**Kick-off: tracked crawler for inspecting and desilting flooded sewers**

Our buyers are small drainage crews who clean sewers and culverts that can't be drained. Today they send divers or wait for low water. They need a tethered underwater crawler that surveys the pipe, loosens the silt and feeds it to the suction hose of a pump truck. We'll build 60 a year.

What it works with:
- Round pipes from 700 to 3,000 mm bore, and flat-floored culverts.
- The truck's 3 inch hose, with a female cam-lock coupler, drawing 50 m³/h. Stones up to 40 mm must pass.
- A 14 mm tether carrying 380 V DC, 2,000 W in all, an earth and one optical fibre. It breaks at 4.9 kN, and its fixing must hold that load. A dead machine is hauled out by it.

What it must do:
- Work 30 m under water, sealed to IP68, in gritty, corrosive sewage.
- Travel at 15 m a minute or more, and climb 20 degrees.
- Pull 1,000 N against hose and tether.
- Show the operator the view ahead, the view behind and the place where silt enters the suction.
- Measure the pipe's profile all round, in water too murky to see through.

Limits:
- At most 1,200 mm long, 550 mm wide and 300 mm high over everything.
- At most 150 kg. It is lowered level on a four-leg sling.

The crews keep it running themselves, with a lathe, a drill press and hand tools. They must be able to change the tether and the wearing parts without opening the sealed electronics.

Processes and suppliers are open.

# The design

The smallest pipe shapes everything. With belts whose outer edges are 223 mm from the middle, the crawler in a 700 mm pipe stands 350 − √(350² − 223²) = 80 mm above the invert. Whatever hangs outboard must clear the curved wall, and whatever reaches for the silt starts 80 mm too high.

Weight matters too. I plan for 120 kg, or 1,180 N. Climbing 20 degrees takes 400 N, and hose and tether take 1,000 N. The drives can supply that easily, but the grip may not. So I build in 316 stainless plate, which suits sewage and whose weight is useful, and not in aluminium.

## Getting silt to the mouth

A bare suction mouth is the simplest head. At 50 m³/h (0.0139 m³/s), the inflow 150 mm from the mouth is 0.0139/(2π × 0.15²) = 0.1 m/s, which won't lift packed silt. So I put a transverse auger ahead of the mouth, with opposite hands that feed the middle. It is 150 mm across on a 60 mm tube, so a flight is 45 mm deep and takes a 40 mm stone. The tube stands 51 mm from the trough behind it. The flights stop 45 mm either side of the middle, so a stone lies free before the mouth. The duct is 76 × 2 tube; in its 72 mm bore the slurry moves at 3.4 m/s.

A powered lift could lower the head toward the invert. In the 700 mm pipe, though, the case at the auger's end would meet the wall after 30 mm, while the flights hang 101 mm above the invert. That gain doesn't pay for another sealed drive and a flexible duct, so the head is bolted on with four M10 screws and two pins. A disc of 156 mm at each end of the auger carries it over steps, and on a flat floor a rubber lip closes most of the gap under the trough.

I would like the auger's motor inside its tube, but the motor is 80 mm across. In a sealed can of 88 mm it would leave flights 31 mm deep, too shallow for the stones. It lies behind the trough instead and drives an 08B chain in an oil-filled case. The 400 W motor gives 1.27 N m; through 20:1, 15:12 teeth and 85% that makes 27 N m at 120 rpm, or 360 N at the rim. The current limit allows 50 N m, which pulls the chain with 50/0.0305 = 1.6 kN against a breaking load of 18 kN. A bolt with 4 mm necks in double shear joins the stub shaft to the auger. At about 480 MPa it breaks at 480 × 12.6 × 0.020 = 120 N m, which caps a shock for keys and chain. A stone jammed at a flight's rim can still bend the flight first, so thicker flights or a weaker bolt have to be worked out.

The hood is folded and welded, and welds move. Each cheek therefore gets a pad that is faced and bored on the finished weldment, and the two bores set the auger's bearings in line.

## Two motors and a duct in 264 mm

The duct runs down the middle, between frame sides 264 mm apart. Each track motor with gearbox and encoder is 62 + 105 + 14 = 181 mm long; two end to end across the frame need 362 mm. I lay them lengthwise, one each side of the duct with 2 mm to spare, and turn the drive outward through a 2:1 bevel pair.

Each 600 W motor gives 1.9 N m × 25 × 2 × 0.8 = 76 N m at 60 rpm. The belt's cord runs at 47.75 mm radius, so that is 1.6 kN a side. Slope and pull together need 1,400/2 × 0.04775 = 33 N m. At the 110 N m current limit the belt pulls 2.3 kN, 58.5 mm outside the outer bearing. The 25 mm shaft then sees 135 N m, or 88 MPa in bending before belt tension is added. From that pull alone the outer 6205 carries 2,300 × 129.5/71 = 4.2 kN. The shaft's fatigue with torsion and belt tension, and the bearing's life, are still to be calculated.

The belts are bought corded rubber, 80 mm wide. Two jack screws push each idler along its slots to tension them, and 28 mm of slack lets a belt slide off. Grit ruins seal tracks, so the seals of the track shafts, rollers and idlers run on separate hardened 420 sleeves. A roller's sleeve comes off with one screw once shell, guards, track plate and belt are away. The drives have no brakes, so a dead machine can roll as it is hauled.

## Keeping thirty metres of water out

At 48 V, 2,000 W would be 42 A in the tether, so the 380 V comes aboard and two converters step it down inside one welded housing. Its lid is 7.7 mm thick over an opening 200 × 270 mm. At 3 bar the bending stress is about 0.44 × 0.3 × 200²/7.7² = 89 MPa, against a yield of 205. The housing has six ports at each end, and every lead unplugs outside, so motors, cameras and lamps are changed with the lid shut. A watchdog on the controller board drops the drivers' enable line if its processor stalls.

The tether is potted into an anchor that is screwed on from outside. At 4.9 kN each of its four M5 screws carries 1,225 N, or 86 MPa in a straight pull, where A4-70 yields at 450. With the screws out, the anchor draws back and unplugs while the shell stays on. The duct's tail rises 15 degrees to a level cam-lock face, so the hose leaves under the tether and parallel to it.

Three cameras look ahead, behind and back into the mouth; two lamps face forward and one rearward. A bought scanning sonar has its acoustic face 23 mm ahead of the auger's discs, so no metal shadows its sweep.

## Sixty a year

That number pays for no moulds or patterns. Frame, housing, hood, guards and shell are laser cut, mostly with plain folds, and welded where they must be. Shafts, housings and cans are turned. The gear cases and the chain case are milled from block, with related seats bored in one set-up. The camera collars, the chain's shoe and the ring behind the side cover are printed in nylon. Motors, gears, bearings, seals, belts, sonar and all electronics but the controller board are bought.

The frame is welded first. The drives are sealed, filled and run on the bench, lowered in and slid outward to their bolts. Wheels, belts and track plates follow, then the finished head, the duct from the rear, the tether, the tested housing, and last the guards and shell.

## What the limits say

- **Size:** met. 1,028 mm of 1,200 over the tether's boot, 478 mm of 550 over the screw heads, about 262 mm of 300 over the auger motor's lead.
- **Mass:** met. The design figure is 120 kg; my tally of pieces comes nearer 132 kg of the 150 allowed, so the first one gets weighed.
- **Pipes:** it fits all of them, with 20 mm at the tightest corner in 700 mm. Cleaning is only partly met: the flights pass 101 mm above that invert, and 38 mm above it in 3,000 mm. On a culvert's flat floor they leave 21 mm. To get nearer the invert, round pipes need a second, narrower head, bolted on lower to suit the bore; its drive and mouth have to be worked out. With the shell at 247 mm, the limit of 300 lets it hang 53 mm below the belts, which in 700 mm leaves at least 80 − 53 = 27 mm of silt, so I ask the buyer whether that, and the culvert's 21 mm, will do.
- **Stones and flow:** the passages are large enough for 40 mm; lifting stones at 50 m³/h is to be tested.
- **Speed:** met, 0.30 m/s or 18 m a minute against 15.
- **Slope:** the torque is there; grip on slime is to be tested.
- **Pull:** missed under water. The motors offer 3.2 kN, but 1,000 N needs a friction of 0.85 even at full dry weight, and water takes at least 150 N, or an eighth, of that weight. Even ballasted with steel to 150 kg it needs 1,000/(1,470 × 7/8) = 0.78, so I ask the buyer: may it weigh more, or will a shorter reach with less drag do?
- **Power:** to be tested. The motors give 1,600 W and the small loads take 46 W, so the rest of the chain must reach 82%. At their current limits the motors could give 1,200 × 110/76 + 400 × 50/27 = 2,480 W, so the controller must cap their sum.
- **Depth and IP68:** the lid is strong enough; sealing is to be tested at 3 bar.
- **Tether:** the screws hold a straight pull; one at an angle has to be worked out, and the potting is to be tested. I expect slight yielding at the bulkhead's hole rims at 4.9 kN, so it needs a welded doubler there, and then a proof load. Hauling out with locked tracks on the slope takes about 1.3 kN at a friction of 0.8.
- **Lifting:** each point is sized for 850 N, in case two legs carry everything. That is half of 150 kg, any ballast included, on legs 60 degrees from level, the flattest the manual allows: 1,470/2/sin 60° = 850 N. In head ribs of 4.8 mm plate I estimate 245 MPa at one rib's foot, past the yield of 205. So the ribs are 12.7 mm thick and 47 mm deep at the foot instead of 41, which gives 3.5 times the section modulus. They stand closer together, which adds 6% to the load, so the foot sees about 245 × 1.06/3.5 = 74 MPa, where I allow 100 for a hung load. All four points are to be proof loaded. For it to hang level, the legs' lengths must be set from its centre of mass.
- **Views and profile:** all provided, but hood and auger crop the view ahead, so a better seat for that camera has to be found. The mouth gets only stray light from the front lamps, so that view is to be tested, and gets its own lamp if it stays dark.
- **Service:** met for tether, belts, rollers and shear bolts. The flights are welded on and the idlers' sleeves are bonded, so a worn auger or idler is changed as a whole unit.

Some faults stay open. The flights clear 348 mm while the belts span 446 mm, so their outer edges run on uncut silt until each belt gets a plough ahead of it. The auger motor's lead loops over the hood, where it can snag, and needs a guard. And without brakes, a power cut on a slope leaves the crawler hanging on its tether or, on a climb, where the tether trails below, rolling back toward the crew. Stopping it safely is so far missed: contacts that short the track motors' phases when power fails must slow it to a creep; the braking current has to be worked out, and hauling gets harder.

The model that follows has none of these changes yet, nor the narrow head. They, the missing sums and the buyer's answers on pull and leftover silt hold up its release.

design.py (build123d, millimetres) builds the pieces and their assembly, and ends with product, the parts list, where each made piece names the folder of its shop programs. Its other words: bodies: what moves as one, the first standing still; joins: how the copies of a body hold; joints: a tree, each at 0 in the pose drawn; couples: gears, screws, belts and cables; rolls: how it runs on the floor; cables: drawn only; order: each copy with the way it comes from, and how far; show: about six seconds of the product at work; along: threaded on before the wire is fixed; yearly: how many are made in a year; spec: the ratings, loads, sizes and flows of such a product; drives: what moves each axis. Part 1 of 4:

FILE: design.py
import math
from functools import cache

from build123d import *


# Stock plate, by gauge
T15, T2, T3, T5, T6, T8, T10, T12, T16, T19 = 1.52, 1.9, 3.04, 4.76, 6.35, 7.94, 9.53, 12.7, 15.88, 19.05
PITCH = {3: 0.5, 4: 0.7, 5: 0.8, 6: 1, 8: 1.25, 10: 1.5, 12: 1.5, 16: 1.5}  # M12 and M16 are gland threads
CLEAR = {3: 3.4, 4: 4.5, 5: 5.5, 6: 6.6, 8: 9, 10: 11}
PLUG_PITCH = 1  # DIN 906 plugs, M10 x 1
EDGE_BREAK = 0.3  # brushed onto the cut edges of long sheet pieces, which the laser leaves square (edge=0)
LEFT, RIGHT = 1, -1
SIDES = (LEFT, RIGHT)

# Shell: corners as (x, y, z), from the rear over the ridge to the nose
SHELL_Y, SHELL_R, SHELL_CREASE_R, SHELL_SEAM = 233, 2, 12, 0.3
SHELL_REAR, SHELL_RIDGE, SHELL_FRONT, SHELL_NOSE = (0, 225, 234), (418, 197, 247), (645, 211, 235), (666, 50)
SHELL_SHOULDER = 35  # degrees of fall
SKIRT_REAR, SKIRT_FRONT = [(0, 151), (218, 159), (362, 199), (418, 202)], [(418, 202), (480, 204), (636, 204)]
SHELL_LIP, SHELL_LIPS = 16, [(34, 100), (172, 219)]  # the tether's anchor passes between the lips
SHELL_NOTCH = (24, 64)  # room for a shackle at each lifting eye
SHELL_SCREWS = [(116, 181), (552, 211), (594, 211)]
CHEVRON_TIPS, CHEVRON_Y, CHEVRON_ARM, CHEVRON_WIDE = (569, 593, 617), 142, [(44, 39), (38, 34), (35, 31)], 10
SHELL_HOLE, WELD_NUT_HOLE = 5.5, 6  # play for the folds and welds
SHELL_VENT = (312, -128, 8)

# Track guards
GUARD_Y, GUARD_TOP, GUARD_BOTTOM, GUARD_GAP = 235, 146, 60, 8
GUARD_TAIL = [(6, GUARD_TOP), (34, 119), (142, GUARD_BOTTOM)]
GUARD_SEAM = (214, 452)  # x at the top and at the bottom
GUARD_CHIN = [(530, 68), (597, 100)]
GUARD_FOLD, GUARD_TAB = [(584, GUARD_TOP), (637, 124)], [(22, 40), (54, 26)]  # the tab's corners: along the fold, inward
GUARD_SCREWS_REAR, GUARD_SCREWS_FRONT = [(70, 126), (210, 122), (310, 80)], [(330, 126), (432, 80), (604, 122)]

# Fenders: a deck over the belt, and a side wall with three gills and a front facet
FENDER_X, FENDER_Y, FENDER_R = (260, 618), 135, 4
FENDER_WALL = [(618, 217), (536, 217), (380, 212), (250, 200), (100, 200), (100, 174), (260, 174)]
FENDER_NOSE, FENDER_FACET = (26, 16, 196), (56, 60)  # run, drop and outer y; length and angle
FENDER_WINDOWS, FENDER_WINDOW = [(355, 176), (525, 176)], (140, 56)  # stones on the belt pass through
GILL, GILL_AT, GILL_PITCH, GILL_SLANT = (76, 3.2), (394, 190), 31, 17

# Frame
FRAME_IN, FRAME_BOTTOM, FRAME_TOP, KEEL = 132, 44, 164, 32
FRAME_OUT = FRAME_IN + T8
REAR_X, MID_X, FRONT_X, REAR_BOTTOM, REAR_TOP = 24, 492, 635, 56, 228  # the rear bulkhead leaves 7 for its fillet welds behind the drives
KEEL_X, SKID_FROM = (90, 600), 70  # the tail clears a slope of 20 degrees; the skid is welded from below
SKID_SLOT = (70, 36)  # the gear cases' drain plugs come out through the rearmost pair
LUG_OUTLINE, LUG_EYE = [(REAR_X, 172), (-34, 210), (-34, 246), (2, 246), (20, REAR_TOP), (46, REAR_TOP), (70, FRAME_TOP)], (-14, 226, 20)
FRAME_WINDOWS = [(265, 110, 100, 40), (397, 122, 56, 44), (560, 124, 104, 44)]
REAR_WINDOW = (93, 106, 52, 70)  # the cam arms of the hose's coupler swing into it
FOOT_X, FOOT_Y, FOOT_SIZE = (239, 571), 112, (30, 32)
MODULE_BOLTS, MODULE_PINS = [(s * 104, z) for s in SIDES for z in (66, 138)], [(s * 104, 102) for s in SIDES]
PIN_SLIP, PIN_PRESS, PIN_SLOT = 12.03, 11.97, (15, 12.4)

# Tracks: rubber belt 80 x 30 x 42 links
BELT_Y, BELT_WIDE, BELT_THICK, BELT_CORD, BELT_LINKS, CLEAT_HIGH = 183, 80, 7, 2.75, 42, 6
LUG_R, LUG_SUNK, LUG_WIDE, TREAD = 6.5, 1.5, 17, 38
SPROCKET_X, SPROCKET_Z, SPROCKET_R, POCKETS, POCKET_R, POCKET_DEEP, MUD_RELIEF = 100, 104, 45, 10, 7.3, 20, 2.5
IDLER_X, IDLER_R, IDLER_SLACK, IDLER_TAKE_UP, IDLER_SLOT = 556, 56, 28, 6, 16.4  # slackened, the belt's lugs pass over the treads
ROLLER_X, ROLLER_R, ROLLER_HUB, ROLLER_PLAY = [182 + 109 * k for k in range(3)], 39, 60, 0.4
IDLER_Z, ROLLER_Z = (r + BELT_THICK + CLEAT_HIGH for r in (IDLER_R, ROLLER_R))
PLATE_NOSE, PLATE_TAIL = [(596, 103), (625, 115), (625, 122), (580, 140)], [(18, 140), (37, 121), (146, GUARD_BOTTOM + 1)]  # they back the guards' tips
PLATE_LOBE, PLATE_SLOTS = [(GUARD_SEAM[1], 81, 20), (548, 94, 46)], [(122, 114, 70, 26), (265, 104, 90, 30)]
PLATE_IN = GUARD_Y - T2 - T6
TRACK_GAP = PLATE_IN - FRAME_OUT
POSTS, AXLE_SPIGOT = [(180, 114), (346, 98), (448, 104)], 7
IDLER_HUB, IDLER_BOSS, IDLER_FLANGE, WHEEL_SEAL = 50, 52, 44, 7
GREASE_GROOVE = (6, 30)  # width and root, in the middle of a roller's bore
END_WASHER = (40, T6)
IDLER_IN, IDLER_OUT, ROLLER_IN = BELT_Y - IDLER_HUB / 2, BELT_Y + IDLER_HUB / 2, BELT_Y - ROLLER_HUB / 2
# The inner jack's head and nut stand behind the outer jack, so a spanner reaches both through the notch
JACK_LUG, JACK_LONG, JACK_OFF, JACK_NOTCH = 18, 10, 11, (491, 96, 46)
# The lug's x and the screw's length; the inner lug stands 1 behind the boss of the slackened idler, and 5 behind its axle's flange
INNER_JACK, OUTER_JACK = (IDLER_X - IDLER_SLACK - IDLER_BOSS / 2 - 1 - JACK_LONG / 2, 60), (521, 35)

# Track drive
# Only the carrier's flange touches the frame: case, motor flange, can and cap stand 4 off the welded side
MOTOR_Y, CASE_HALF, CASE_FRONT, CASE_WIDE, CASE_LAND, CARRIER_FLANGE = 84, 56, 84, 86, (58, 2), 6
CASE_FACE = FRAME_IN - CARRIER_FLANGE
# Shims are chosen at fitting: those at the pinion and in the carrier set the mesh, and the one in the case leaves 0.05 of end play
MESH_SHIM = 0.5
CASE_BORES = [(96, 65), (52.02, 80 + MESH_SHIM), (44, 82)]  # diameter and depth from the carrier's face
CASE_NECK = [(82, 10), (62.02, 35), (56, 48)]
CASE_BOLTS = [(x, y) for x in (-40, 40) for y in (-46, 46)]
CARRIER_SCREWS, CARRIER_JACKS = [(x, y) for x in (-48, 48) for y in (-28, 28)], [(s * 26, s * 49) for s in SIDES]
TIE_RODS = [(x, y) for x in (-38, 38) for y in (-38, 38)]
INNER_BEARING_Y, WHEEL_Y, CARRIER_Y, HUB_Y, SHAFT_END = 46, 84, 117, 172, 207
# The end screw clamps sprocket, sleeve, outer bearing and bevel wheel against the shaft's collar; both seals run on the sleeve
SLEEVE_Y, SLEEVE_D, SLEEVE_FLANGE, SLEEVE_CORD, SLEEVE_GROOVE = CARRIER_Y + 15, 30, 6, 2, (2.65, 28.2)
SLEEVE_RELIEF, SLEEVE_CORNER = 2.5, 0.5  # the grinding wheel's run-out; round corners don't crack in the quench
FACE_SEAL_Y = HUB_Y - SLEEVE_FLANGE - 14  # where its two faces meet
BEVEL_MODULE, BEVEL_TEETH, BEVEL_FACE, PINION_BEARING = 2.5, (18, 36), 15, 50
GEAR_RATIO, CUTTER_RATIO, GEAR_LONG, GEAR_SHAFT, GEAR_COLLAR, GEAR_PCD = 25, 20, 62, 42, 4, 64  # gearbox face: spigot 50, four M5, shaft 16 with an M5 centre hole
TRACK_MOTOR_LONG, CUTTER_MOTOR_LONG = 105, 58
SQUARE, SQUARE_R, SPIGOT, SPIGOT_LONG, CAP_THICK, GLAND_OFF = 88, 4, 81.95, 9, 8, 26
MOTOR_FLANGE, TRACK_CAN, CUTTER_CAN = 8, 213, 139
RING_CORD, RING_GROOVE, RING_FROM, PILOT_GROOVE = 2.5, 3.15, 3, (53.9, 1.15)
WHEEL_KEY, HUB_KEY, PINION_KEY, STUB_KEY = (8, 7, 28), (8, 7, 32), (5, 5, 32), (6, 6, 20)  # DIN 6885
WHEEL_BORE, HUB_BORE, PINION_BORE, STUB_BORE = 28, 25, 16, 20
WHEEL_KEY_Y, HUB_KEY_Y, PINION_KEY_Z = 100.5, 189, 24

# Suction duct; its tail rises aft to a level 3 inch cam-lock face, so the hose leaves under the tether and parallel to it
DUCT_Z, DUCT_D, DUCT_WALL, DUCT_PASS, CAMLOCK_LONG = 88, 76, 2, 78, 40
DUCT_KNEE, DUCT_TAIL, DUCT_RISE = 130, 126, 15
DUCT_OUT = DUCT_Z + (DUCT_KNEE - REAR_X) * math.tan(math.radians(DUCT_RISE))
DUCT_FLANGE, DUCT_BOLTS = (124, 84, -11), [(y, z) for y in (-52, 52) for z in (-37, 21)]

# Electronics housing
BOX_X, BOX_Z, BOX_SIZE, BOX_WALL, BOX_R, RIM_WIDE, BOX_LAND = 405, 158, (280, 210), 40, 6, 22, 6
FLOOR_TOP = BOX_Z + T10
RIM_Z = FLOOR_TOP + BOX_WALL
RIM_HIGH, LID_THICK, VACUUM_AT = 12.4, 7.7, (-115, 70)  # both sealing faces are machined
LID_Z = RIM_Z + RIM_HIGH
BOX_IN = tuple(v - 2 * T5 for v in BOX_SIZE)
LID_SIZE = tuple(v + 2 * RIM_WIDE for v in BOX_IN)
SEAL_OFF, SEAL_CORD, SEAL_GROOVE, SEAL_R = 5.5, 3.53, (4.8, 2.7), 12
LID_EDGE = 7
LID_SCREWS = [(x, s * (LID_SIZE[1] / 2 - LID_EDGE)) for x in range(-135, 136, 54) for s in SIDES] + \
             [(s * (LID_SIZE[0] / 2 - LID_EDGE), y) for y in (-60, 0, 60) for s in SIDES]
PORT_Y, PORT_Z = [31 * (k - 2.5) for k in range(6)], 188
# Each port is a plain 41/64 inch bore in a spot face, cut after welding; a nut draws the connector's flange and O-ring flat onto it
PORT_BORE, PORT_SEAT, PORT_SUNK, PORT_EDGE = 16.27, 27, 0.6, 0.3
TRAY_SIZE, TRAY_SCREWS = (242, 190), [(x, s * y) for x, y in ((-115, 31), (-25, 88), (115, 62)) for s in SIDES]
TRAY_TOP, EARTH_AT = FLOOR_TOP + T5, (-126.5, 0)
# Modules on the tray: length, width, height; places
DRIVER, DRIVERS = (72, 56, 24), [(-69, y) for y in (-62, 0, 62)]
CONVERTER, CONVERTERS = (111, 36, 9.4), [(48, -62), (48, -18)]
FUSE_BLOCK, FUSE_AT = (60, 56, 26), (12, 54)
INLET_FUSE, INLET_AT, PROBE_AT = (56, 12, 11), (-25.5, -2), (128, -62)
CHOPPER, CHOPPER_AT = (48, 13, 22), (-25.5, 56)
SWITCH, SWITCH_AT = (60, 56, 18), (80, 54)
SERVER, SERVER_AT = (46, 20, 9), (76, 12)
MODULE_EAR, MODULE_FOOT = 8, 3
BOARD, BOARD_AT, BOARD_LIFT = (130, 110, 1.6), (46, -40), 15
BOARD_HOLES = [(x, y) for x in (-60, 0, 60) for y in (-50, 0, 50) if x or y]
SOCKETS = {"supply": (-21, 44), "serial": (14, 46), "network": (29, 46), "drivers": (-55, -32), "right lamp": (47, -36), "front camera": (47, -12), "dredge camera": (47, 6),
           "sonar": (47, 22), "left lamp": (47, 42), "rear camera": (-55, -14), "depth": (-55, 22), "rear lamp": (-55, 38), "leak": (32, -47)}

# Cutter head
HEAD_X = FRONT_X + T12
HEAD_TOP = 230
HOOD_TOP, HOOD_Y, HOOD_FRONT, HOOD_R, CHANNEL_Y, CHANNEL_X = 216, 163, 824, 6, 52, 662
SHOULDER_REAR, CHEEK_TOP, CHEEK_X, HOOD_LIP = 668, 166, (745, 818), (812, 12)
CHEEK_Y = GUARD_Y - T5 - T16
# A pad on each cheek is faced and bored after welding, which sets the auger's bearings in line: finished thickness and bore
DRIVE_PAD, DRIVE_BORE, TAIL_PAD, TAIL_BORE = 4, 82, 5.5, 54
PAD_WELD, TAIL_PAD_D, TAIL_WINDOW = 3, 82, 74
SEAT_Y, TAIL_SEAT_Y = 196.5, CHEEK_Y + TAIL_PAD  # the pads' faces
CHEEKS = {LEFT: SEAT_Y - DRIVE_PAD, RIGHT: CHEEK_Y}  # outer faces; the left cheek stands further in, behind the chain case
TROUGH_X, TROUGH_R, TROUGH_BOTTOM, TROUGH_FOOT = 776, 5, 30, 26
SCRAPER, SCRAPER_STRIP, SCRAPER_SCREWS = (372, 6, 54), 14, [s * y for s in SIDES for y in (55, 115, 175)]  # width, bottom and top
RIB_Y, RIB_BOTTOM = 45, 158  # the ribs carry the hoist rings' pull to the head plate, and clear the cutter motor's cap
AUGER_X, AUGER_Z, AUGER_D, AUGER_PITCH, AUGER_TUBE, AUGER_WALL = 862, 96, 150, 86, 60, 2.5
# The flights stop short of the middle, so that a stone lies free before the mouth; a weld closes the gap (degrees) between them
FLIGHT_FROM, FLIGHTS, FLIGHT_GAP = 45, 3, 0.1
GAUGE_D, GAUGE_Y, GAUGE_HOLES = 156, 177, (106, 26, 8)  # a disc at each end rolls over steps and keeps the flights off the floor
STUB_FROM, PLUG_IN = SEAT_Y - 64.5, 32
# The shear bolt lies in a reamed hole; its round-bottomed necks stay elastic to 75 N m and break at 120
SHEAR_Y, SHEAR_HOLE, SHEAR_NECK, SHEAR_GROOVE = 146, 6.03, 4, 1
AUGER_HALF = STUB_FROM + PLUG_IN
COVER_PCD, COVER_TURN, COVER_NOSE, COVER_TAIL = 70, -5, (-4, -4, 50), (715, 104, 33)
COVER_CREST = (813, 162, 10), (756, 150, 10)  # the corners of the side cover's raised top edge
BEARING_PCD, BEARING_FLANGE, BEARING_NOSE = 66, 7, 18
# The driven bearing locates the auger; the tail bearing floats, and its cap carries the side cover
TAIL_FLOAT, CAP_FLANGE = 1, 6
TAIL_FLANGE = T16 - TAIL_PAD - CAP_FLANGE
HOIST_X = 798
LEAD_WINDOW, LEAD_WINDOWS, CLIP_AT, CLIP_RISE = (50, 34, 10), (-89, 0, 89), (760, 171), 10.5

# Chain drive, ISO 08B in an oil bath. Its case is drawn from the auger's axis, with the motor at -x and the top at -y
CHAIN_PITCH, CHAIN_TEETH, CHAIN_LINKS, CHAIN_ROLLER, CHAIN_PLATE, CHAIN_TOOTH = 12.7, (12, 15), 36, 8.5, 11.8, 7.2
CHAIN_R = [CHAIN_PITCH / 2 / math.sin(math.pi / teeth) for teeth in CHAIN_TEETH]
CHAIN_SPAN, CHAIN_RISE, CHAIN_AT = 142.7, 9, 25
CHAIN_LEAN = -math.degrees(math.asin(CHAIN_RISE / CHAIN_SPAN))
CUTTER_X, CUTTER_Z = AUGER_X - math.sqrt(CHAIN_SPAN ** 2 - CHAIN_RISE ** 2), AUGER_Z + CHAIN_RISE
CHAIN_CASE, CHAIN_FLOOR, CHAIN_CASE_TOP, CHAIN_CASE_NOSE, CHAIN_CASE_TAIL = 38, 14, 62, 53.5, 47.5
CHAIN_ROOM = (-CHAIN_SPAN, 0, CHAIN_R[0] + 10), (-CHAIN_SPAN / 2, -22, 26), (0, 0, CHAIN_R[1] + 10)
CHAIN_SEATS, CHAIN_PASSES, CHAIN_SEAT_DEEP = (82, 52), (48, 36), 9.2  # at the motor and at the auger
CHAIN_CORD, CHAIN_GROOVE, CHAIN_GROOVE_OFF, CHAIN_SCREW_OFF, CHAIN_SCREWS = 2, (2.7, 1.5), 3.35, 8.6, 12
CHAIN_MOUNTS, CHAIN_NOTCH = [(-112, -54), (-72, -54), (-73, 41)], (-95, -47)
SHOE, SHOE_FACE, SHOE_R, SHOE_SOCKET, SHOE_SCREW = (28, 11, 23.6), 33.6, 50, 4, 45

# Sonar and its carrier
SONAR_Z, SONAR_D, SONAR_REAR, SONAR_CAP_X, SONAR_TIP_X, SONAR_END = 230, 50, 755, 904, 954, 982
SADDLE_X, SADDLE_HALF, SADDLE_LOW, STRAP_HIGH, STRAP_GAP, STRAP_Y = 864, 54, 39, 31, 1, 33
SONAR_RODS, ROD_D = [(s * y, z) for s in SIDES for y, z in ((44, -7), (34, -29))], 10

# Cameras and lamps: the front ones look through the trough and end flush with it
EYE_D, EYE_RIM, EYE_Z, CAMERA_Y, LAMP_Y, REAR_EYE_Y, CAMERA_LONG, LAMP_LONG = 36, 40, 185, 84, 134, 92, 73, 56
CLAMP_HOLES, CLAMP_HALF, CLAMP_NECK, CLAMP_SCREW, CLAMP_THICK, CLAMP_SEAT = [(-18, 18), (18, 18)], 23, (11, 35), 28, 16, 10.7
# The tongue holds the short dredge camera ahead of the mouth, under the sonar; it looks down and 15 degrees back into the mouth
TONGUE, TONGUE_Z, TONGUE_EYE, TONGUE_TILT = (52, 68), 163, 43, 105
DREDGE_LONG, DREDGE_END, DREDGE_FLAT, DREDGE_GLAND = 46, 3.5, 15.5, 10  # its gland stands on a flat at the side
WINDOW, WIRING_ROOM, LENS_GAP = (28, 7), 12, 1
TETHER_Z, TETHER_PCD, TETHER_D = 202, 44, 14

# Turned pieces: (diameter, length) steps from z = 0, outside and then inside
CORNERS, CARRIER_CORNERS = 132, 160  # they clear the corners of the square bars
ROLLER_STEPS = [(42, (ROLLER_HUB - TREAD) / 2), (2 * ROLLER_R, TREAD), (42, (ROLLER_HUB - TREAD) / 2)], [(32, WHEEL_SEAL), (25, ROLLER_HUB - 2 * WHEEL_SEAL), (32, WHEEL_SEAL)]
# Rollers and lip seals run on hardened, ground sleeves, which are changed when worn; the end screw clamps a roller's sleeve on its axle
ROLLER_SLEEVE = ROLLER_HUB + 2 * ROLLER_PLAY
ROLLER_SLEEVE_STEPS = [(24.9, ROLLER_SLEEVE)], [(20, ROLLER_SLEEVE)]
IDLER_SLEEVE_STEPS = [(25, WHEEL_SEAL + 0.5)], [(20, WHEEL_SEAL + 0.5)]
OUTPUT_SLEEVE_STEPS = [(SLEEVE_D, HUB_Y - SLEEVE_Y - SLEEVE_FLANGE), (42, SLEEVE_FLANGE)], [(HUB_BORE, HUB_Y - SLEEVE_Y)]
ROLLER_AXLE_STEPS = [(19.8, AXLE_SPIGOT), (32, ROLLER_IN - ROLLER_PLAY - FRAME_OUT - 3), (40, 3), (19.95, ROLLER_SLEEVE - 0.5)], []
POST_STEPS = [(15.8, AXLE_SPIGOT), (25, TRACK_GAP)], []
ROD_STEPS = [(ROD_D, SADDLE_X - HEAD_X)], []
IDLER_STEPS = [(IDLER_BOSS, (IDLER_HUB - TREAD) / 2), (2 * IDLER_R, TREAD), (IDLER_BOSS, (IDLER_HUB - TREAD) / 2)], [(41.9, WHEEL_SEAL + 12), (36, IDLER_HUB - 2 * WHEEL_SEAL - 24), (41.9, WHEEL_SEAL + 12)]
# The idler's outer rings turn and are pressed into it; the standing axle slides (f7) through the inner rings, so no press force crosses the balls
IDLER_AXLE_STEPS = [(15.9, AXLE_SPIGOT), (32, IDLER_IN - FRAME_OUT - 2), (IDLER_FLANGE, 1.5), (19.97, IDLER_HUB + 0.5), (15.9, PLATE_IN - IDLER_OUT + 6)], []
COLLAR_STEPS = [(IDLER_FLANGE, 1.5), (32, PLATE_IN - IDLER_OUT - 2.4)], [(16, PLATE_IN - IDLER_OUT - 0.9)]
SPROCKET_IN, SPROCKET_OUT = (BELT_Y + s * (TREAD / 2 + POCKET_DEEP) for s in (-1, 1))
SPROCKET_STEPS = [(2 * SPROCKET_R, SPROCKET_OUT - SPROCKET_IN)], [(62, HUB_Y - SPROCKET_IN), (HUB_BORE, SHAFT_END + 1 - HUB_Y), (62, SPROCKET_OUT - SHAFT_END - 1)]
# Each seat is smaller than the one before it, so nothing is pressed over the sleeve's seat
SHAFT_STEPS = [(25.01, 15), (33, WHEEL_Y - INNER_BEARING_Y - 15), (27.98, CARRIER_Y - WHEEL_Y - 0.2), (25.01, 15), (24.97, SHAFT_END - SLEEVE_Y + 0.2)], []
CARRIER_STEPS = [(95.95, SPIGOT_LONG), (CARRIER_CORNERS, CARRIER_FLANGE), (58, 32)], [(52.02, 15 + MESH_SHIM), (44, 2 - MESH_SHIM), (40, 8), (34, 3), (45, 19)]
FLANGE_STEPS, FLANGE_HIGH = [(SPIGOT, SPIGOT_LONG), (CORNERS, MOTOR_FLANGE), (SPIGOT, SPIGOT_LONG)], MOTOR_FLANGE + 2 * SPIGOT_LONG
TRACK_FLANGE_STEPS = FLANGE_STEPS, [PILOT_GROOVE, (50, FLANGE_HIGH - PILOT_GROOVE[1])]
CUTTER_FLANGE_STEPS = FLANGE_STEPS, [PILOT_GROOVE, (50, 3.5 - PILOT_GROOVE[1]), (40, FLANGE_HIGH - 13.5), (47.02, 10)]
CAP_STEPS = [(SPIGOT, SPIGOT_LONG), (CORNERS, CAP_THICK)], [(70, SPIGOT_LONG - 1)]
SEAL_ROOM = [(39, 18.5), (30, 2.5)]
BEARING_HOUSING_STEPS = [(52, BEARING_NOSE), (DRIVE_BORE - 0.05, BEARING_FLANGE), (51.95, SPIGOT_LONG)], SEAL_ROOM + [(36, 1), (42.02, 12)]
TAIL_BARREL = TAIL_SEAT_Y - SEAT_Y + BEARING_FLANGE
TAIL_SOCKET = BEARING_NOSE + TAIL_BARREL + TAIL_FLANGE - sum(long for _, long in SEAL_ROOM)
TAIL_HOUSING_STEPS = [(52, BEARING_NOSE), (TAIL_BORE - 0.05, TAIL_BARREL), (TAIL_PAD_D, TAIL_FLANGE)], SEAL_ROOM + [(42.02, TAIL_SOCKET)]
CAP_SPIGOT = TAIL_SOCKET - 12 - 2 * TAIL_FLOAT
BEARING_CAP_STEPS = [(41.95, CAP_SPIGOT), (TAIL_PAD_D, CAP_FLANGE)], [(32, 14)]  # its hollow holds the bearing's oil
PLUG_STEPS = [(AUGER_TUBE - 2 * AUGER_WALL - 0.2, PLUG_IN), (AUGER_TUBE, 24.5)], [(STUB_BORE, PLUG_IN + 3.8), (54, 20.7)]  # its skirt runs round the housing's nose and keeps grit from the seal
TAIL_STUB_STEPS = [(19.95, 36), (34, 3), (24, 22.5), (20.01, 12)], []
STUB_STEPS = TAIL_STUB_STEPS[0] + [(19.98, 22.5)], []
SPACER_STEPS = [(9, T16)], [(CLEAR[5], T16)]
CAMERA_STEPS = [(EYE_D, CAMERA_LONG)], [(12, 9), (20, WIRING_ROOM), (24, CAMERA_LONG - 9 - WIRING_ROOM - WINDOW[1] + 0.5), (WINDOW[0], WINDOW[1] - 0.5)]
DREDGE_MODULE_Z = DREDGE_END + WIRING_ROOM + 1
DREDGE_STEPS = [(EYE_D, DREDGE_LONG)], [(0, DREDGE_END), (20, WIRING_ROOM + 1), (24, DREDGE_LONG - DREDGE_MODULE_Z - WINDOW[1] + 0.5), CAMERA_STEPS[1][-1]]
CAMERA_THREAD, CAMERA_GROOVE = 8, (30.3, 2.15, 4.5)  # the groove's root, width and depth from the front
BEZEL_STEPS, BEZEL_RELIEF = ([(EYE_RIM, 10)], [(EYE_D, 7), (24, 3)]), (36.4, 2, 5)
ANCHOR_STEPS = [(28, T12), (54, 6), (34, 20), (28, 12)], [(22, T12 + 18), (18, 10), (15, 10)]
CAN_D, CAN_BORE, CAN_SEAT = 88, 81, 11
WHEEL_EDGE, SMALL_EDGE, GEAR_COUNTERBORE = 1, 0.3, 10
# Depths of blind threads
AXLE_THREAD, SHAFT_THREAD, STUB_THREAD, CASE_THREAD, CARRIER_THREAD, TIE_THREAD, ROD_THREAD = 18, 17, 12, 19, 8, 12, 13
CUTTER_THREAD, BEARING_THREAD, MOUNT_THREAD, CHAIN_LID_THREAD = 9.5, 7, 9, 8.5


def can_steps(length):
    return [(CAN_D, length)], [(CASE_NECK[0][0], CAN_SEAT), (CAN_BORE, length - 2 * CAN_SEAT), (CASE_NECK[0][0], CAN_SEAT)]


# ---------------------------------------------------------------- sketches and features

def steps_outline(outside, inside, edge=0.5):
    """The half section (r, z) of a turned piece, with a chamfer on each outer corner."""
    def wall(steps):
        ends = [sum(length for _, length in steps[:k]) for k in range(len(steps) + 1)]
        return [(d / 2, z) for k, (d, _) in enumerate(steps) for z in ends[k:k + 2]]

    outer, inner = wall(outside), wall(inside)
    if not inner or outer[-1][1] - inner[-1][1] > 0.01:
        inner += [(0, inner[-1][1] if inner else 0), (0, outer[-1][1])]
    corners, points = [Vector(p) for p in outer + inner[::-1]], []
    for a, b, c in zip(corners[-1:] + corners, corners, corners[1:] + corners[:1]):
        size = min(edge, (a - b).length, (c - b).length)
        if b.X and b.X < CORNERS / 2 and (b - a).cross(c - b).Z > 0 and size > 0.1:
            points += [b + (a - b).normalized() * size, b + (c - b).normalized() * size]
        else:
            points.append(b)
    points = [(round(p.X, 4), round(p.Y, 4)) for p in points]
    return [p for p, q in zip(points, points[1:] + points[:1]) if p != q]


def length_of(steps):
    return sum(length for _, length in steps[0])


def half_section(points):
    return Plane.XZ * Face(Wire.make_polygon(points))


def turn(steps, edge=0.5):
    revolve(half_section(steps_outline(*steps, edge)), Axis.Z)


def groove(z, width, root, beyond):
    """An O-ring groove from z, between the diameters root and beyond."""
    revolve(half_section([(root / 2, z), (beyond / 2, z), (beyond / 2, z + width), (root / 2, z + width)]), Axis.Z, mode=Mode.SUBTRACT)


def sink(places, *wall):
    """A hole at each place, going down its z: wall is (diameter, depth) from the mouth on."""
    points = [(0, 0), *((d / 2, -depth) for d, depth in wall)] + [(0, -wall[-1][1])] * bool(wall[-1][0])
    with Locations(*places):
        add(Solid.revolve(half_section(points), 360, Axis.Z), mode=Mode.SUBTRACT)


def drilled(places, d, depth):
    sink(places, (d, 0), (d, depth))


def tapped(places, m, depth, runout=3):
    """A blind thread; the tap drill goes some pitches deeper."""
    core, floor = round(m - PITCH[m] + 0.01, 1), depth + runout * PITCH[m]
    sink(places, (m, 0), (m, depth), (core, depth), (core, floor), (0, floor + 0.3 * core))


def countersunk(places, m, depth):
    head = 2.24 * m + 0.2  # ISO 10642
    sink(places, (head, 0), (CLEAR[m], (head - CLEAR[m]) / 2), (CLEAR[m], depth))


def counterbored(places, m, d, sunk, depth):
    sink(places, (d, 0), (d, sunk), (CLEAR[m], sunk), (CLEAR[m], depth))


def top(points, z):
    return [Pos(x, y, z) for x, y in points]


def under(points, z=0):
    return [Pos(x, y, z) * Rot(180, 0, 0) for x, y in points]


def circle_of(pcd, count=4, start=0, centre=(0, 0)):
    turns = [math.radians(start + 360 * k / count) for k in range(count)]
    return [(centre[0] + pcd / 2 * math.cos(a), centre[1] + pcd / 2 * math.sin(a)) for a in turns]


def at(point, z_dir, x_dir=(1, 0, 0)):
    return Plane(point, x_dir, z_dir).location


def outward(side, x, y, z):
    return at((x, side * y, z), (0, side, 0))


def inward(side, x, y, z):
    return at((x, side * y, z), (0, -side, 0))


def forward(x, y=0, z=0):
    return at((x, y, z), (1, 0, 0), (0, 1, 0))


def aft(x, y=0, z=0):
    return at((x, y, z), (-1, 0, 0), (0, -1, 0))


def lengthwise(side, inner, thick):
    """The place of an upright plate that is sketched in x and z."""
    return at((0, inner + thick if side == LEFT else -inner, 0), (0, -1, 0))


def plate_face(side, points, thick, outer=True):
    """Places on the outer or inner face of a lengthwise plate."""
    return under(points) if (side == LEFT) == outer else top(points, thick)


def wrap(*wheels, grow=0):
    """The taut line round wheels (x, y, r), given anticlockwise; it starts where it comes onto the first."""
    wheels = [(Vector(x, y), r + grow) for x, y, r in wheels]
    after = wheels[1:] + wheels[:1]
    leave = [math.atan2((b - a).Y, (b - a).X) - math.acos((ra - rb) / (b - a).length) for (a, ra), (b, rb) in zip(wheels, after)]
    rim = lambda wheel, angle: wheel[0] + Vector(math.cos(angle), math.sin(angle)) * wheel[1]
    edges = []
    for wheel, following, on, off in zip(wheels, after, leave[-1:] + leave, leave):
        edges.append(Edge.make_three_point_arc(rim(wheel, on), rim(wheel, on + (off - on) % math.tau / 2), rim(wheel, off)))
        edges.append(Edge.make_line(rim(wheel, off), rim(following, off)))
    return Wire(edges)


def links(line, count):
    """Evenly spaced places along a taut line: x along it, y inward."""
    return [at(line.position_at(k / count), (0, 0, 1), line.tangent_at(k / count)) for k in range(count)]


def panel(corners, facing, rounded=None):
    """A flat panel of sheet through corners on its outer face; rounded gives radii by corner number."""
    face = Face(Wire.make_polygon(corners))
    for k, radius in (rounded or {}).items():
        face = face.fillet_2d(radius, [face.vertices().sort_by_distance(corners[k])[0]])
    return face if face.normal_at().dot(Vector(facing)) > 0 else -face


def break_edges(plate, size):
    """A chamfer round the outline and the windows of a flat plate, on both faces."""
    if size:
        chamfer(plate.faces().filter_by(Plane.XY).edges(), size)


def break_new_edges(piece, plane, size, stub=5):
    """The same round the openings that were last cut through a panel on that plane, but for stubs beside a bend."""
    if size:
        chamfer([e for e in piece.edges(Select.LAST).filter_by(plane) if e.length > stub], size)


def break_free_edges(slab, normal, folds, size):
    """The same round a panel, but for the edges on its folds, each a point and a direction."""
    folded = lambda e: any(abs((e @ 0.5 - point).dot(along.cross(normal))) < 1e-3 for point, along in folds)
    free = [e for e in slab.faces().filter_by(Plane((0, 0, 0), z_dir=normal)).edges() if not folded(e)]
    return slab.chamfer(size, None, free) if size and free else slab


def fold(thick, panels, bends, edge=0):
    """Sheet metal from its panels. Each bend is (panel, panel, inside radius, a point on their sharp corner)."""
    panels, lines, folds = list(panels), [], [[] for _ in panels]
    normals = [p.normal_at() for p in panels]
    for i, j, radius, corner in bends:
        corner, along = Vector(corner), normals[i].cross(normals[j]).normalized()
        angle = normals[i].get_angle(normals[j])
        ridge = (panels[j].center() - corner).dot(normals[i]) < 0
        skin = radius + thick * ridge
        setback, tangents = skin * math.tan(math.radians(angle / 2)), []
        for k in (i, j):
            across = along.cross(normals[k])
            across *= math.copysign(1, across.dot(panels[k].center() - corner))
            tangents.append(corner + across * setback)
            folds[k].append((tangents[-1], along))
            panels[k] = panels[k].split(Plane(tangents[-1], z_dir=across), Keep.TOP).faces()[0]
        lines.append((i, j, along, angle, tangents, tangents[0] + normals[i] * (-skin if ridge else skin)))
    solids = [break_free_edges(Solid.extrude(p, n * -thick), n, folds[k], edge) for k, (p, n) in enumerate(zip(panels, normals))]
    for i, j, along, angle, tangents, centre in lines:
        spans = [[(Vector(v) - t).dot(along) for v in panels[k].vertices() if (Vector(v) - t).cross(along).length < 1e-4] for k, t in zip((i, j), tangents)]
        a, b = (tangents[0] + along * s for s in (max(map(min, spans)), min(map(max, spans))))
        section = Face(Wire.make_polygon([a, b, b - normals[i] * thick, a - normals[i] * thick]))
        solids.append(Solid.revolve(section.chamfer_2d(edge, edge, section.vertices()) if edge else section, angle, Axis(centre, along)))
    add(solids[0].fuse(*solids[1:]))


def keyseat(z, d, key):
    """A closed DIN 6885 seat on the +x side of a shaft."""
    with BuildSketch(Plane.YZ.offset(d / 2 - key_depth(key))) as seat:
        with Locations((0, z)):
            SlotOverall(key[2], key[0], rotation=90)
    extrude(seat.sketch, amount=key[1], mode=Mode.SUBTRACT)


def key_depth(key):
    return key[1] / 2 + 0.5


def keyway_top(d, key):
    return d / 2 + key[1] - key_depth(key) + 0.3


def keyway(d, key):
    Box(keyway_top(d, key), key[0], 400, align=(Align.MIN, Align.CENTER, Align.CENTER), mode=Mode.SUBTRACT)


def hexagon(across, z, high, mode=Mode.ADD):
    with BuildSketch(Plane.XY.offset(z)) as flats:
        RegularPolygon(across / 2, 6, major_radius=False)
    extrude(flats.sketch, amount=high, mode=mode)


def spin(*points):
    revolve(half_section(points), Axis.Z)


# ---------------------------------------------------------------- shell and guards

def shell_slope(x):
    """The shell's outer face over x, on the middle line."""
    (x0, _, z0), (x1, _, z1) = (SHELL_REAR, SHELL_RIDGE) if x <= SHELL_RIDGE[0] else (SHELL_RIDGE, SHELL_FRONT)
    return Plane((x, 0, z0 + (z1 - z0) * (x - x0) / (x1 - x0)), (x1 - x0, 0, z1 - z0), (z0 - z1, 0, x1 - x0))


def make_shell(edge=EDGE_BREAK):
    rear, ridge, front = (Vector(p) for p in (SHELL_REAR, SHELL_RIDGE, SHELL_FRONT))
    nose = shell_slope(SHELL_NOSE[0]).origin + Vector(0, SHELL_NOSE[1], 0)
    flip = lambda p, s: Vector(p.X, s * p.Y, p.Z)
    eave = lambda p: Vector(p.X, SHELL_Y, p.Z - (SHELL_Y - p.Y) * math.tan(math.radians(SHELL_SHOULDER)))
    between = lambda a, b, x: a + (b - a) * ((x - a.X) / (b.X - a.X))
    panels = [panel([rear, ridge, flip(ridge, -1), flip(rear, -1)], (0, 0, 1)),
              panel([ridge, front, nose, flip(nose, -1), flip(front, -1), flip(ridge, -1)], (0, 0, 1))]
    bends = [(0, 1, SHELL_CREASE_R, ridge)]
    for s in SIDES:
        for a, b in SHELL_LIPS:
            panels.append(panel([(rear.X, s * y, rear.Z - drop) for y, drop in ((a, 0), (b, 0), (b, SHELL_LIP), (a, SHELL_LIP))], (-1, 0, 0), {2: 4, 3: 4}))
            bends.append((0, len(panels) - 1, SHELL_R, rear))
        # The seam under the ridge is welded and dressed before painting; it is drawn open
        for roof, a, b, hem, x0, x1 in ((0, rear, ridge, SKIRT_REAR, rear.X, ridge.X - SHELL_SEAM), (1, ridge, front, SKIRT_FRONT, ridge.X + SHELL_SEAM, front.X)):
            low = [Vector(min(max(x, x0), x1), SHELL_Y, z) for x, z in hem]
            upper, lower = [between(a, b, x) for x in (x0, x1)], [eave(between(a, b, p.X)) for p in (low[0], low[-1])]
            panels += [panel([flip(p, s) for p in upper + lower[::-1]], (0, s, 1)), panel([flip(p, s) for p in lower + low[::-1]], (0, s, 0), {2 if roof else -1: 4})]
            bends += [(roof, len(panels) - 2, SHELL_R, flip(a, s)), (len(panels) - 2, len(panels) - 1, SHELL_R, flip(lower[0], s))]
    with BuildPart() as shell:
        fold(T15, panels, bends, edge)
        if edge:
            # The roof's edge between the lips
            corners = shell.edges().filter_by(Axis.Y).sort_by_distance((rear.X, 0, rear.Z))[:2].sort_by(Axis.Z)
            with BuildSketch(Plane.XZ):
                with Locations(*[(e.center().X - edge / 2, e.center().Z + up * edge / 2) for e, up in zip(corners, (-1, 1))]):
                    RegularPolygon(2 * edge, 4)
            extrude(amount=SHELL_LIPS[0][0] - edge, both=True, mode=Mode.SUBTRACT)
        # Chevron vents let the air out as it sinks
        with BuildSketch(shell_slope(CHEVRON_TIPS[0])):
            for tip, (back, half) in zip(CHEVRON_TIPS, CHEVRON_ARM):
                with Locations(*[(tip - CHEVRON_TIPS[0], s * CHEVRON_Y) for s in SIDES]):
                    Polygon((0, 0), (-back, half), (-back - CHEVRON_WIDE, half), (-CHEVRON_WIDE, 0), (-back - CHEVRON_WIDE, -half), (-back, -half), align=None)
        extrude(amount=-T15, mode=Mode.SUBTRACT)
        break_new_edges(shell, shell_slope(CHEVRON_TIPS[0]), edge)
        with BuildSketch(shell_slope(rear.X)):
            with Locations(*[(0, s * (FRAME_IN + T8 / 2)) for s in SIDES]):
                RectangleRounded(2 * SHELL_NOTCH[0], SHELL_NOTCH[1], 10)
        extrude(amount=-T15, mode=Mode.SUBTRACT)
        break_new_edges(shell, shell_slope(rear.X), edge)
        drilled([shell_slope(SHELL_VENT[0]).location * Pos(0, SHELL_VENT[1])], SHELL_VENT[2], T15)
        break_new_edges(shell, shell_slope(SHELL_VENT[0]), edge)
        drilled([outward(s, x, SHELL_Y, z) for s in SIDES for x, z in SHELL_SCREWS], SHELL_HOLE, T15)
    return shell.part


def make_rear_guard(edge=EDGE_BREAK):
    with BuildPart() as guard:
        with BuildSketch() as outline:
            Polygon(*GUARD_TAIL, (GUARD_SEAM[1] - GUARD_GAP, GUARD_BOTTOM), (GUARD_SEAM[0] - GUARD_GAP, GUARD_TOP), align=None)
            fillet(outline.vertices().sort_by_distance(GUARD_TAIL[2])[0], 40)
            fillet([outline.vertices().sort_by(Axis.X)[k] for k in (0, -1)], 1.5)
        extrude(amount=T2)
        break_edges(guard, edge)
        drilled(top(GUARD_SCREWS_REAR, T2), CLEAR[4], T2)
    return guard.part


def make_front_guard(side, edge=EDGE_BREAK):
    a, b = (Vector(x, 0, z) for x, z in GUARD_FOLD)
    way = (b - a).normalized()
    face = [(GUARD_SEAM[0], GUARD_TOP), (GUARD_SEAM[1], GUARD_BOTTOM), *GUARD_CHIN, (b.X - 4, b.Z - 8), *GUARD_FOLD[::-1]]
    tab = [a, b, *(a + way * run - Vector(0, side * wide, 0) for run, wide in GUARD_TAB[::-1])]
    with BuildPart() as guard:
        fold(T2, [panel([(x, 0, z) for x, z in face], (0, side, 0), {0: 1.5, 1: 40, 2: 120}), panel(tab, (0, 0, 1), {2: 8, 3: 4})], [(0, 1, 2, a)], edge)
        drilled([outward(side, x, 0, z) for x, z in GUARD_SCREWS_FRONT], CLEAR[4], T2)
    return guard.part


def make_fender(side, edge=EDGE_BREAK):
    (x0, x1), skin, level = FENDER_X, SHELL_Y - T15, FRAME_TOP + T3
    (run, drop, nose_y), (long, angle), inner = FENDER_NOSE, FENDER_FACET, skin - T3
    high, low = (Vector(x1, side * inner, FENDER_WALL[k][1]) for k in (0, -1))
    facet = Vector(math.cos(math.radians(angle)), -side * math.sin(math.radians(angle))) * long
    panels = [panel([(x, side * y, level) for x, y in ((x0, FENDER_Y), (x1, FENDER_Y), (x1, inner), (x0, inner))], (0, 0, 1)),
              panel([(x1 + dx, side * y, level - dz) for dx, y, dz in ((0, FENDER_Y + 8, 0), (0, nose_y, 0), (run, nose_y, drop), (run, FENDER_Y + 8, drop))], (0, 0, 1), {2: 6, 3: 6}),
              panel([(x, side * inner, z) for x, z in ((x0, level), (x1, level), *FENDER_WALL)], (0, -side, 0), {6: 4, 7: 4}),
              panel([low, high, high + facet, low + facet], (-1, 0, 0), {2: 6, 3: 6})]
    with BuildPart() as fender:
        fold(T3, panels, [(0, 1, FENDER_R, (x1, 0, level)), (0, 2, FENDER_R, (x0, side * inner, level)), (2, 3, FENDER_R, low)], edge)
        with BuildSketch(Plane.XY.offset(FRAME_TOP)):
            with Locations(*[(x, side * y) for x, y in FENDER_WINDOWS]):
                RectangleRounded(*FENDER_WINDOW, 12)
        extrude(amount=T3, mode=Mode.SUBTRACT)
        break_new_edges(fender, Plane.XY, edge)
        with BuildSketch(Plane.XZ.offset(-side * (skin - T3 / 2))):
            with Locations(*[(GILL_AT[0] + k * GILL_PITCH, GILL_AT[1]) for k in range(3)]):
                SlotOverall(*GILL, rotation=GILL_SLANT)
        extrude(amount=T3 / 2, both=True, mode=Mode.SUBTRACT)
        break_new_edges(fender, Plane.XZ, edge)
        drilled([outward(side, x, skin, z) for x, z in SHELL_SCREWS], WELD_NUT_HOLE, T3)
    return fender.part


# ---------------------------------------------------------------- frame

def make_frame_side(side, edge=EDGE_BREAK):
    with BuildPart() as plate:
        with BuildSketch() as outline:
            Polygon((FRONT_X, FRAME_TOP), *LUG_OUTLINE[::-1], (REAR_X, REAR_BOTTOM), *((x, KEEL) for x in KEEL_X), (FRONT_X, FRAME_BOTTOM - T3), align=None)
            fillet(outline.vertices().filter_by(lambda v: v.Y > FRAME_TOP), 14)
            for x, z, long, high in FRAME_WINDOWS:
                with Locations((x, z)):
                    RectangleRounded(long, high, 14, mode=Mode.SUBTRACT)
            with Locations((IDLER_X + (IDLER_TAKE_UP - IDLER_SLACK) / 2, IDLER_Z)):
                SlotCenterToCenter(IDLER_TAKE_UP + IDLER_SLACK, IDLER_SLOT, mode=Mode.SUBTRACT)
        extrude(amount=T8)
        drilled(top([LUG_EYE[:2]], T8), LUG_EYE[2], T8)
        break_edges(plate, edge)
        drilled(top([(SPROCKET_X, SPROCKET_Z)], T8), CARRIER_STEPS[0][2][0] + 1, T8)
        countersunk(plate_face(side, [(SPROCKET_X + x, SPROCKET_Z + z) for x, z in CASE_BOLTS], T8), 8, T8)
        drilled(top([(x, ROLLER_Z) for x in ROLLER_X], T8), round(ROLLER_AXLE_STEPS[0][0][0]), T8)
        drilled(top(POSTS, T8), round(POST_STEPS[0][0][0]), T8)
    return plate.part


def bulkhead(high, low=FRAME_BOTTOM, duct=DUCT_Z):
    """A cross plate between the frame's sides, sketched in y and z, that straddles the duct."""
    with BuildSketch() as outline:
        with Locations((0, low)):
            Rectangle(2 * FRAME_IN, high - low, align=(Align.CENTER, Align.MIN))
        with Locations((0, duct / 2)):
            SlotCenterToCenter(duct, DUCT_PASS, rotation=90, mode=Mode.SUBTRACT)
    return outline.sketch


def make_rear_bulkhead():
    y, z, wide, high = REAR_WINDOW
    eyes = [(s * REAR_EYE_Y, EYE_Z) for s in SIDES]
    with BuildPart() as plate:
        with BuildSketch():
            add(bulkhead(REAR_TOP, REAR_BOTTOM, DUCT_OUT + 1.5))
            with Locations(*[(s * y, z) for s in SIDES]):
                RectangleRounded(wide, high, 12, mode=Mode.SUBTRACT)
        extrude(amount=T12)
        drilled(top([(y, DUCT_OUT + z) for y, z in DUCT_BOLTS], T12), 6, T12)
        drilled(top([(0, TETHER_Z)], T12), ANCHOR_STEPS[0][0][0] + 0.5, T12)
        drilled(top(circle_of(TETHER_PCD, 4, 45, (0, TETHER_Z)), T12), 5, T12)
        drilled(top(eyes, T12), EYE_D + 1, T12)
        drilled(top([(y + dy, z + dz) for y, z in eyes for dy, dz in CLAMP_HOLES], T12), 4, T12)
    return plate.part


def make_middle_bulkhead():
    with BuildPart() as plate:
        extrude(bulkhead(FRAME_TOP - 14), amount=T5)
        drilled(top([(s * MOTOR_Y, 97) for s in SIDES], T5), 64, T5)
    return plate.part


def make_front_bulkhead():
    with BuildPart() as plate:
        extrude(bulkhead(FRAME_TOP), amount=T10)
        drilled(top(MODULE_BOLTS, T10), CLEAR[10], T10)
        # One pin locates the head, and the other clocks it in a slot
        drilled(top(MODULE_PINS[:1], T10), PIN_SLIP, T10)
        with BuildSketch():
            with Locations(MODULE_PINS[1]):
                SlotOverall(*PIN_SLOT)
        extrude(amount=T10, mode=Mode.SUBTRACT)
    return plate.part


def make_skid(edge=EDGE_BREAK):
    with BuildPart() as skid:
        with BuildSketch():
            Rectangle(FRONT_X - SKID_FROM, 2 * FRAME_IN)
            with GridLocations(90, 170, 6, 2):
                SlotOverall(*SKID_SLOT, mode=Mode.SUBTRACT)
        extrude(amount=T3)
        break_edges(skid, edge)
    return skid.part


def make_foot():
    with BuildPart() as foot:
        with BuildSketch() as outline:
            with Locations((0, FRAME_IN - FOOT_Y)):
                Rectangle(*FOOT_SIZE, align=(Align.CENTER, Align.MAX))
            fillet(outline.vertices().group_by(Axis.Y)[0], 8)
        extrude(amount=T8)
        drilled([Pos(0, 0, T8)], 6, T8)
    return foot.part


def make_tension_lug():
    with BuildPart() as lug:
        Box(JACK_LONG, JACK_LUG, JACK_LUG, align=(Align.CENTER, Align.CENTER, Align.MIN))
        drilled([forward(JACK_LONG / 2, 0, JACK_OFF)], 8, JACK_LONG)
    return lug.part


def make_track_post():
    with BuildPart() as post:
        turn(POST_STEPS)
        tapped([Pos(0, 0, AXLE_SPIGOT + TRACK_GAP)], 8, AXLE_THREAD)
    return post.part


# ---------------------------------------------------------------- running gear

BELT_WHEELS = (SPROCKET_X, SPROCKET_Z, SPROCKET_R), (ROLLER_X[0], ROLLER_Z, ROLLER_R), (IDLER_X, IDLER_Z, IDLER_R)


def make_track_plate(side, edge=EDGE_BREAK):
    with BuildPart() as plate:
        with BuildSketch():
            Polygon((GUARD_SEAM[1], GUARD_BOTTOM + 1), PLATE_LOBE[1][:2], *PLATE_NOSE, *PLATE_TAIL, align=None)
            add(Face(wrap(*PLATE_LOBE)))
            with Locations((IDLER_X, IDLER_Z)):
                SlotCenterToCenter(2 * IDLER_TAKE_UP, IDLER_SLOT, mode=Mode.SUBTRACT)
            for x, z, long, high in PLATE_SLOTS:
                with Locations((x, z)):
                    SlotOverall(long, high, mode=Mode.SUBTRACT)
            with Locations(JACK_NOTCH[:2]):
                RectangleRounded(JACK_NOTCH[2], JACK_NOTCH[1], 6, align=(Align.CENTER, Align.MAX), mode=Mode.SUBTRACT)
        extrude(amount=T6)
        break_edges(plate, edge)
        countersunk(plate_face(side, POSTS, T6), 8, T6)
        drilled(top(GUARD_SCREWS_REAR + GUARD_SCREWS_FRONT, T6), 4, T6)
    return plate.part

def make_track_belt():
    places = links(wrap(*BELT_WHEELS, grow=BELT_CORD), BELT_LINKS)
    with BuildPart() as belt:
        with BuildSketch():
            add(Face(wrap(*BELT_WHEELS, grow=BELT_THICK)))
            with Locations(*[p * Pos(0, BELT_CORD - BELT_THICK - CLEAT_HIGH) for p in places]):
                Polygon((-4, 0), (4, 0), (7, CLEAT_HIGH + 2), (-7, CLEAT_HIGH + 2), align=None)
            add(Face(wrap(*BELT_WHEELS)), mode=Mode.SUBTRACT)
        extrude(amount=BELT_WIDE / 2, both=True)
        with BuildSketch(Plane.XY.offset(TREAD / 2 + 1.5), Plane.XY.offset(-TREAD / 2 - 1.5 - LUG_WIDE)):
            with Locations(*[p * Pos(0, BELT_CORD + LUG_SUNK) for p in places]):
                Circle(LUG_R)
        extrude(amount=LUG_WIDE)
    return belt.part


def make_sprocket():
    with BuildPart() as sprocket:
        turn(SPROCKET_STEPS)
        with BuildSketch(Plane.XY, Plane.XY.offset(POCKET_DEEP + TREAD)):
            with PolarLocations(SPROCKET_R - LUG_SUNK - MUD_RELIEF + 5, POCKETS):
                SlotCenterToCenter(10, 2 * POCKET_R)
        extrude(amount=POCKET_DEEP, mode=Mode.SUBTRACT)
        keyway(HUB_BORE, HUB_KEY)
    return sprocket.part


def make_roller():
    with BuildPart() as roller:
        turn(ROLLER_STEPS, WHEEL_EDGE)
        wide, root = GREASE_GROOVE
        groove((ROLLER_HUB - wide) / 2, wide, root, ROLLER_STEPS[1][1][0] - 2)
    return roller.part


def make_roller_sleeve():
    with BuildPart() as sleeve:
        turn(ROLLER_SLEEVE_STEPS)
    return sleeve.part


def make_roller_axle():
    with BuildPart() as axle:
        turn(ROLLER_AXLE_STEPS)
        tapped([Pos(0, 0, length_of(ROLLER_AXLE_STEPS))], 8, AXLE_THREAD)
    return axle.part


def make_idler():
    with BuildPart() as idler:
        turn(IDLER_STEPS, WHEEL_EDGE)
    return idler.part


def make_idler_axle():
    with BuildPart() as axle:
        turn(IDLER_AXLE_STEPS)
        tapped([Rot(180, 0, 0)], 8, AXLE_THREAD)
    return axle.part


def make_idler_sleeve():
    with BuildPart() as sleeve:
        turn(IDLER_SLEEVE_STEPS)
    return sleeve.part


def make_idler_collar():
    with BuildPart() as collar:
        turn(COLLAR_STEPS)
    return collar.part


def make_end_washer():
    with BuildPart() as washer:
        with BuildSketch():
            Circle(END_WASHER[0] / 2)
            Circle(CLEAR[8] / 2, mode=Mode.SUBTRACT)
        extrude(amount=END_WASHER[1])
    return washer.part


# ---------------------------------------------------------------- sealed drives

def make_gear_case():
    """The carrier's face lies at z = 0, and the motor's neck looks along +x."""
    neck = at((CASE_FRONT, 0, MOTOR_Y - CASE_FACE), (1, 0, 0), (0, 1, 0))

    def stepped(bores):
        """Two bores with a lead-in, and a plain one behind them."""
        starts = [0] + [depth for _, depth in bores]
        return [p for (d, end), start in zip(bores[:2], starts) for p in ((d + 1, start), (d, start + 0.5), (d, end))] + [(bores[2][0], starts[2]), bores[2]]

    with BuildPart() as case:
        with Locations((CASE_FRONT, 0, -CASE_WIDE)):
            Box(CASE_FRONT + CASE_HALF, 2 * CASE_HALF, CASE_WIDE, align=(Align.MAX, Align.CENTER, Align.MIN))
            Box(CASE_FRONT - CASE_LAND[0], 2 * CASE_HALF, CASE_WIDE + CASE_LAND[1], align=(Align.MAX, Align.CENTER, Align.MIN))
        sink([Pos()], *stepped(CASE_BORES))
        sink([neck], *stepped(CASE_NECK))
        tapped(top(CASE_BOLTS, 0), 8, CASE_THREAD)
        tapped(top(CARRIER_SCREWS, 0), 4, CARRIER_THREAD)
        tapped([neck * p for p in top(TIE_RODS, 0)], 6, TIE_THREAD)
        # Oil filler and drain
        drilled([at((0, s * CASE_HALF, MOTOR_Y - CASE_FACE), (0, s, 0)) for s in SIDES], 10, 10)
    return case.part


def make_output_shaft():
    with BuildPart() as shaft:
        turn(SHAFT_STEPS)
        keyseat(WHEEL_KEY_Y - INNER_BEARING_Y, WHEEL_BORE, WHEEL_KEY)
        keyseat(HUB_KEY_Y - INNER_BEARING_Y, HUB_BORE, HUB_KEY)
        tapped([Pos(0, 0, SHAFT_END - INNER_BEARING_Y)], 8, SHAFT_THREAD)
    return shaft.part


SLEEVE_RING_Z = HUB_Y - SLEEVE_Y - SLEEVE_FLANGE / 2


def make_output_sleeve():
    """Its flange backs the face seal and the sprocket's hub; an O-ring seals it on the shaft."""
    wide, root = SLEEVE_GROOVE
    with BuildPart() as sleeve:
        turn(OUTPUT_SLEEVE_STEPS)
        with BuildSketch(Plane.XZ):
            with Locations((root / 2, SLEEVE_RING_Z)):
                RectangleRounded(wide, wide, SLEEVE_CORNER, align=(Align.MAX, Align.CENTER))
            with Locations((SLEEVE_D / 2 - SLEEVE_CORNER, OUTPUT_SLEEVE_STEPS[0][0][1])):
                RectangleRounded(SLEEVE_RELIEF, SLEEVE_RELIEF, SLEEVE_CORNER, align=(Align.MIN, Align.MAX))
        revolve(axis=Axis.Z, mode=Mode.SUBTRACT)
    return sleeve.part


def ring_root(spigot=SPIGOT):
    return round(spigot) - 2 * 0.8 * RING_CORD


def ring_groove(z, spigot=SPIGOT):
    groove(z, RING_GROOVE, ring_root(spigot), spigot + 2)


def square_flange(steps, square=SQUARE):
    """A flange turned from square bar, with the O-ring groove of its first spigot."""
    turn(steps)
    with BuildSketch() as bar:
        RectangleRounded(square, square, SQUARE_R)
    extrude(bar.sketch, amount=length_of(steps), mode=Mode.INTERSECT)
    ring_groove(RING_FROM, steps[0][0][0])


def make_bearing_carrier():
    face = SPIGOT_LONG + CARRIER_FLANGE
    with BuildPart() as carrier:
        square_flange(CARRIER_STEPS, 2 * CASE_HALF)
        drilled(top(CASE_BOLTS, face), CLEAR[8], CARRIER_FLANGE)
        countersunk(top(CARRIER_SCREWS, face), 4, CARRIER_FLANGE)
        drilled(top(CARRIER_JACKS, face), 5, CARRIER_FLANGE)  # two screws in these threads push it off the case
    return carrier.part


GEAR_SCREWS = circle_of(GEAR_PCD, 4, 45)
GEAR_SEAT = 12  # metal under the heads of the gearbox screws


def make_motor_flange(steps):
    with BuildPart() as flange:
        square_flange(steps)
        ring_groove(FLANGE_HIGH - RING_FROM - RING_GROOVE)
        drilled(top(TIE_RODS, FLANGE_HIGH), CLEAR[6], FLANGE_HIGH)
        counterbored(top(GEAR_SCREWS, FLANGE_HIGH), 5, GEAR_COUNTERBORE, FLANGE_HIGH - GEAR_SEAT, FLANGE_HIGH)
    return flange.part


def make_motor_can(length):
    with BuildPart() as can:
        turn(can_steps(length))
    return can.part


def make_motor_cap():
    high = SPIGOT_LONG + CAP_THICK
    with BuildPart() as cap:
        square_flange(CAP_STEPS)
        drilled(top(TIE_RODS, high), CLEAR[6], high)
        drilled(top([(0, GLAND_OFF)], high), 16, high)
    return cap.part


# ---------------------------------------------------------------- suction duct and tether

DUCT_LONG = TROUGH_X + T5 - DUCT_KNEE


def make_duct(length, bevel=0):
    """A tube from the knee, where it is mitred; the tail's far end is bevelled too, and stands upright."""
    with BuildPart() as duct:
        with BuildSketch(Plane.XY.offset(-DUCT_D)):
            Circle(DUCT_D / 2)
            Circle(DUCT_D / 2 - DUCT_WALL, mode=Mode.SUBTRACT)
        extrude(amount=length + 2 * DUCT_D)
        split(bisect_by=Plane.XY.rotated((DUCT_RISE / 2, 0, 0)))
        split(bisect_by=Plane.XY.offset(length).rotated((bevel, 0, 0)), keep=Keep.BOTTOM)
    return duct.part


def make_duct_flange():
    """A fork that the sloping tail lies in."""
    wide, high, middle = DUCT_FLANGE
    sag = DUCT_D / 2 / math.cos(math.radians(DUCT_RISE)) - DUCT_D / 2
    with BuildPart() as flange:
        with BuildSketch():
            with Locations((0, middle)):
                RectangleRounded(wide, high, 10)
            with Locations((0, high / 2 - sag)):
                SlotCenterToCenter(high, DUCT_D + 0.3, rotation=90, mode=Mode.SUBTRACT)
        extrude(amount=T6)
        countersunk(under(DUCT_BOLTS), 6, T6)  # flush, to pass the hose's coupler
    return flange.part


def make_tether_anchor():
    """The tether's aramid yarn and its connector are potted in the stepped socket; it is screwed on from outside, and stays on the tether."""
    with BuildPart() as anchor:
        turn(ANCHOR_STEPS)
        drilled(top(circle_of(TETHER_PCD, 4, 45), T12 + 6), CLEAR[5], 6)
    return anchor.part


# ---------------------------------------------------------------- electronics housing

FEET = [(x - BOX_X, s * FOOT_Y) for x in FOOT_X for s in SIDES]
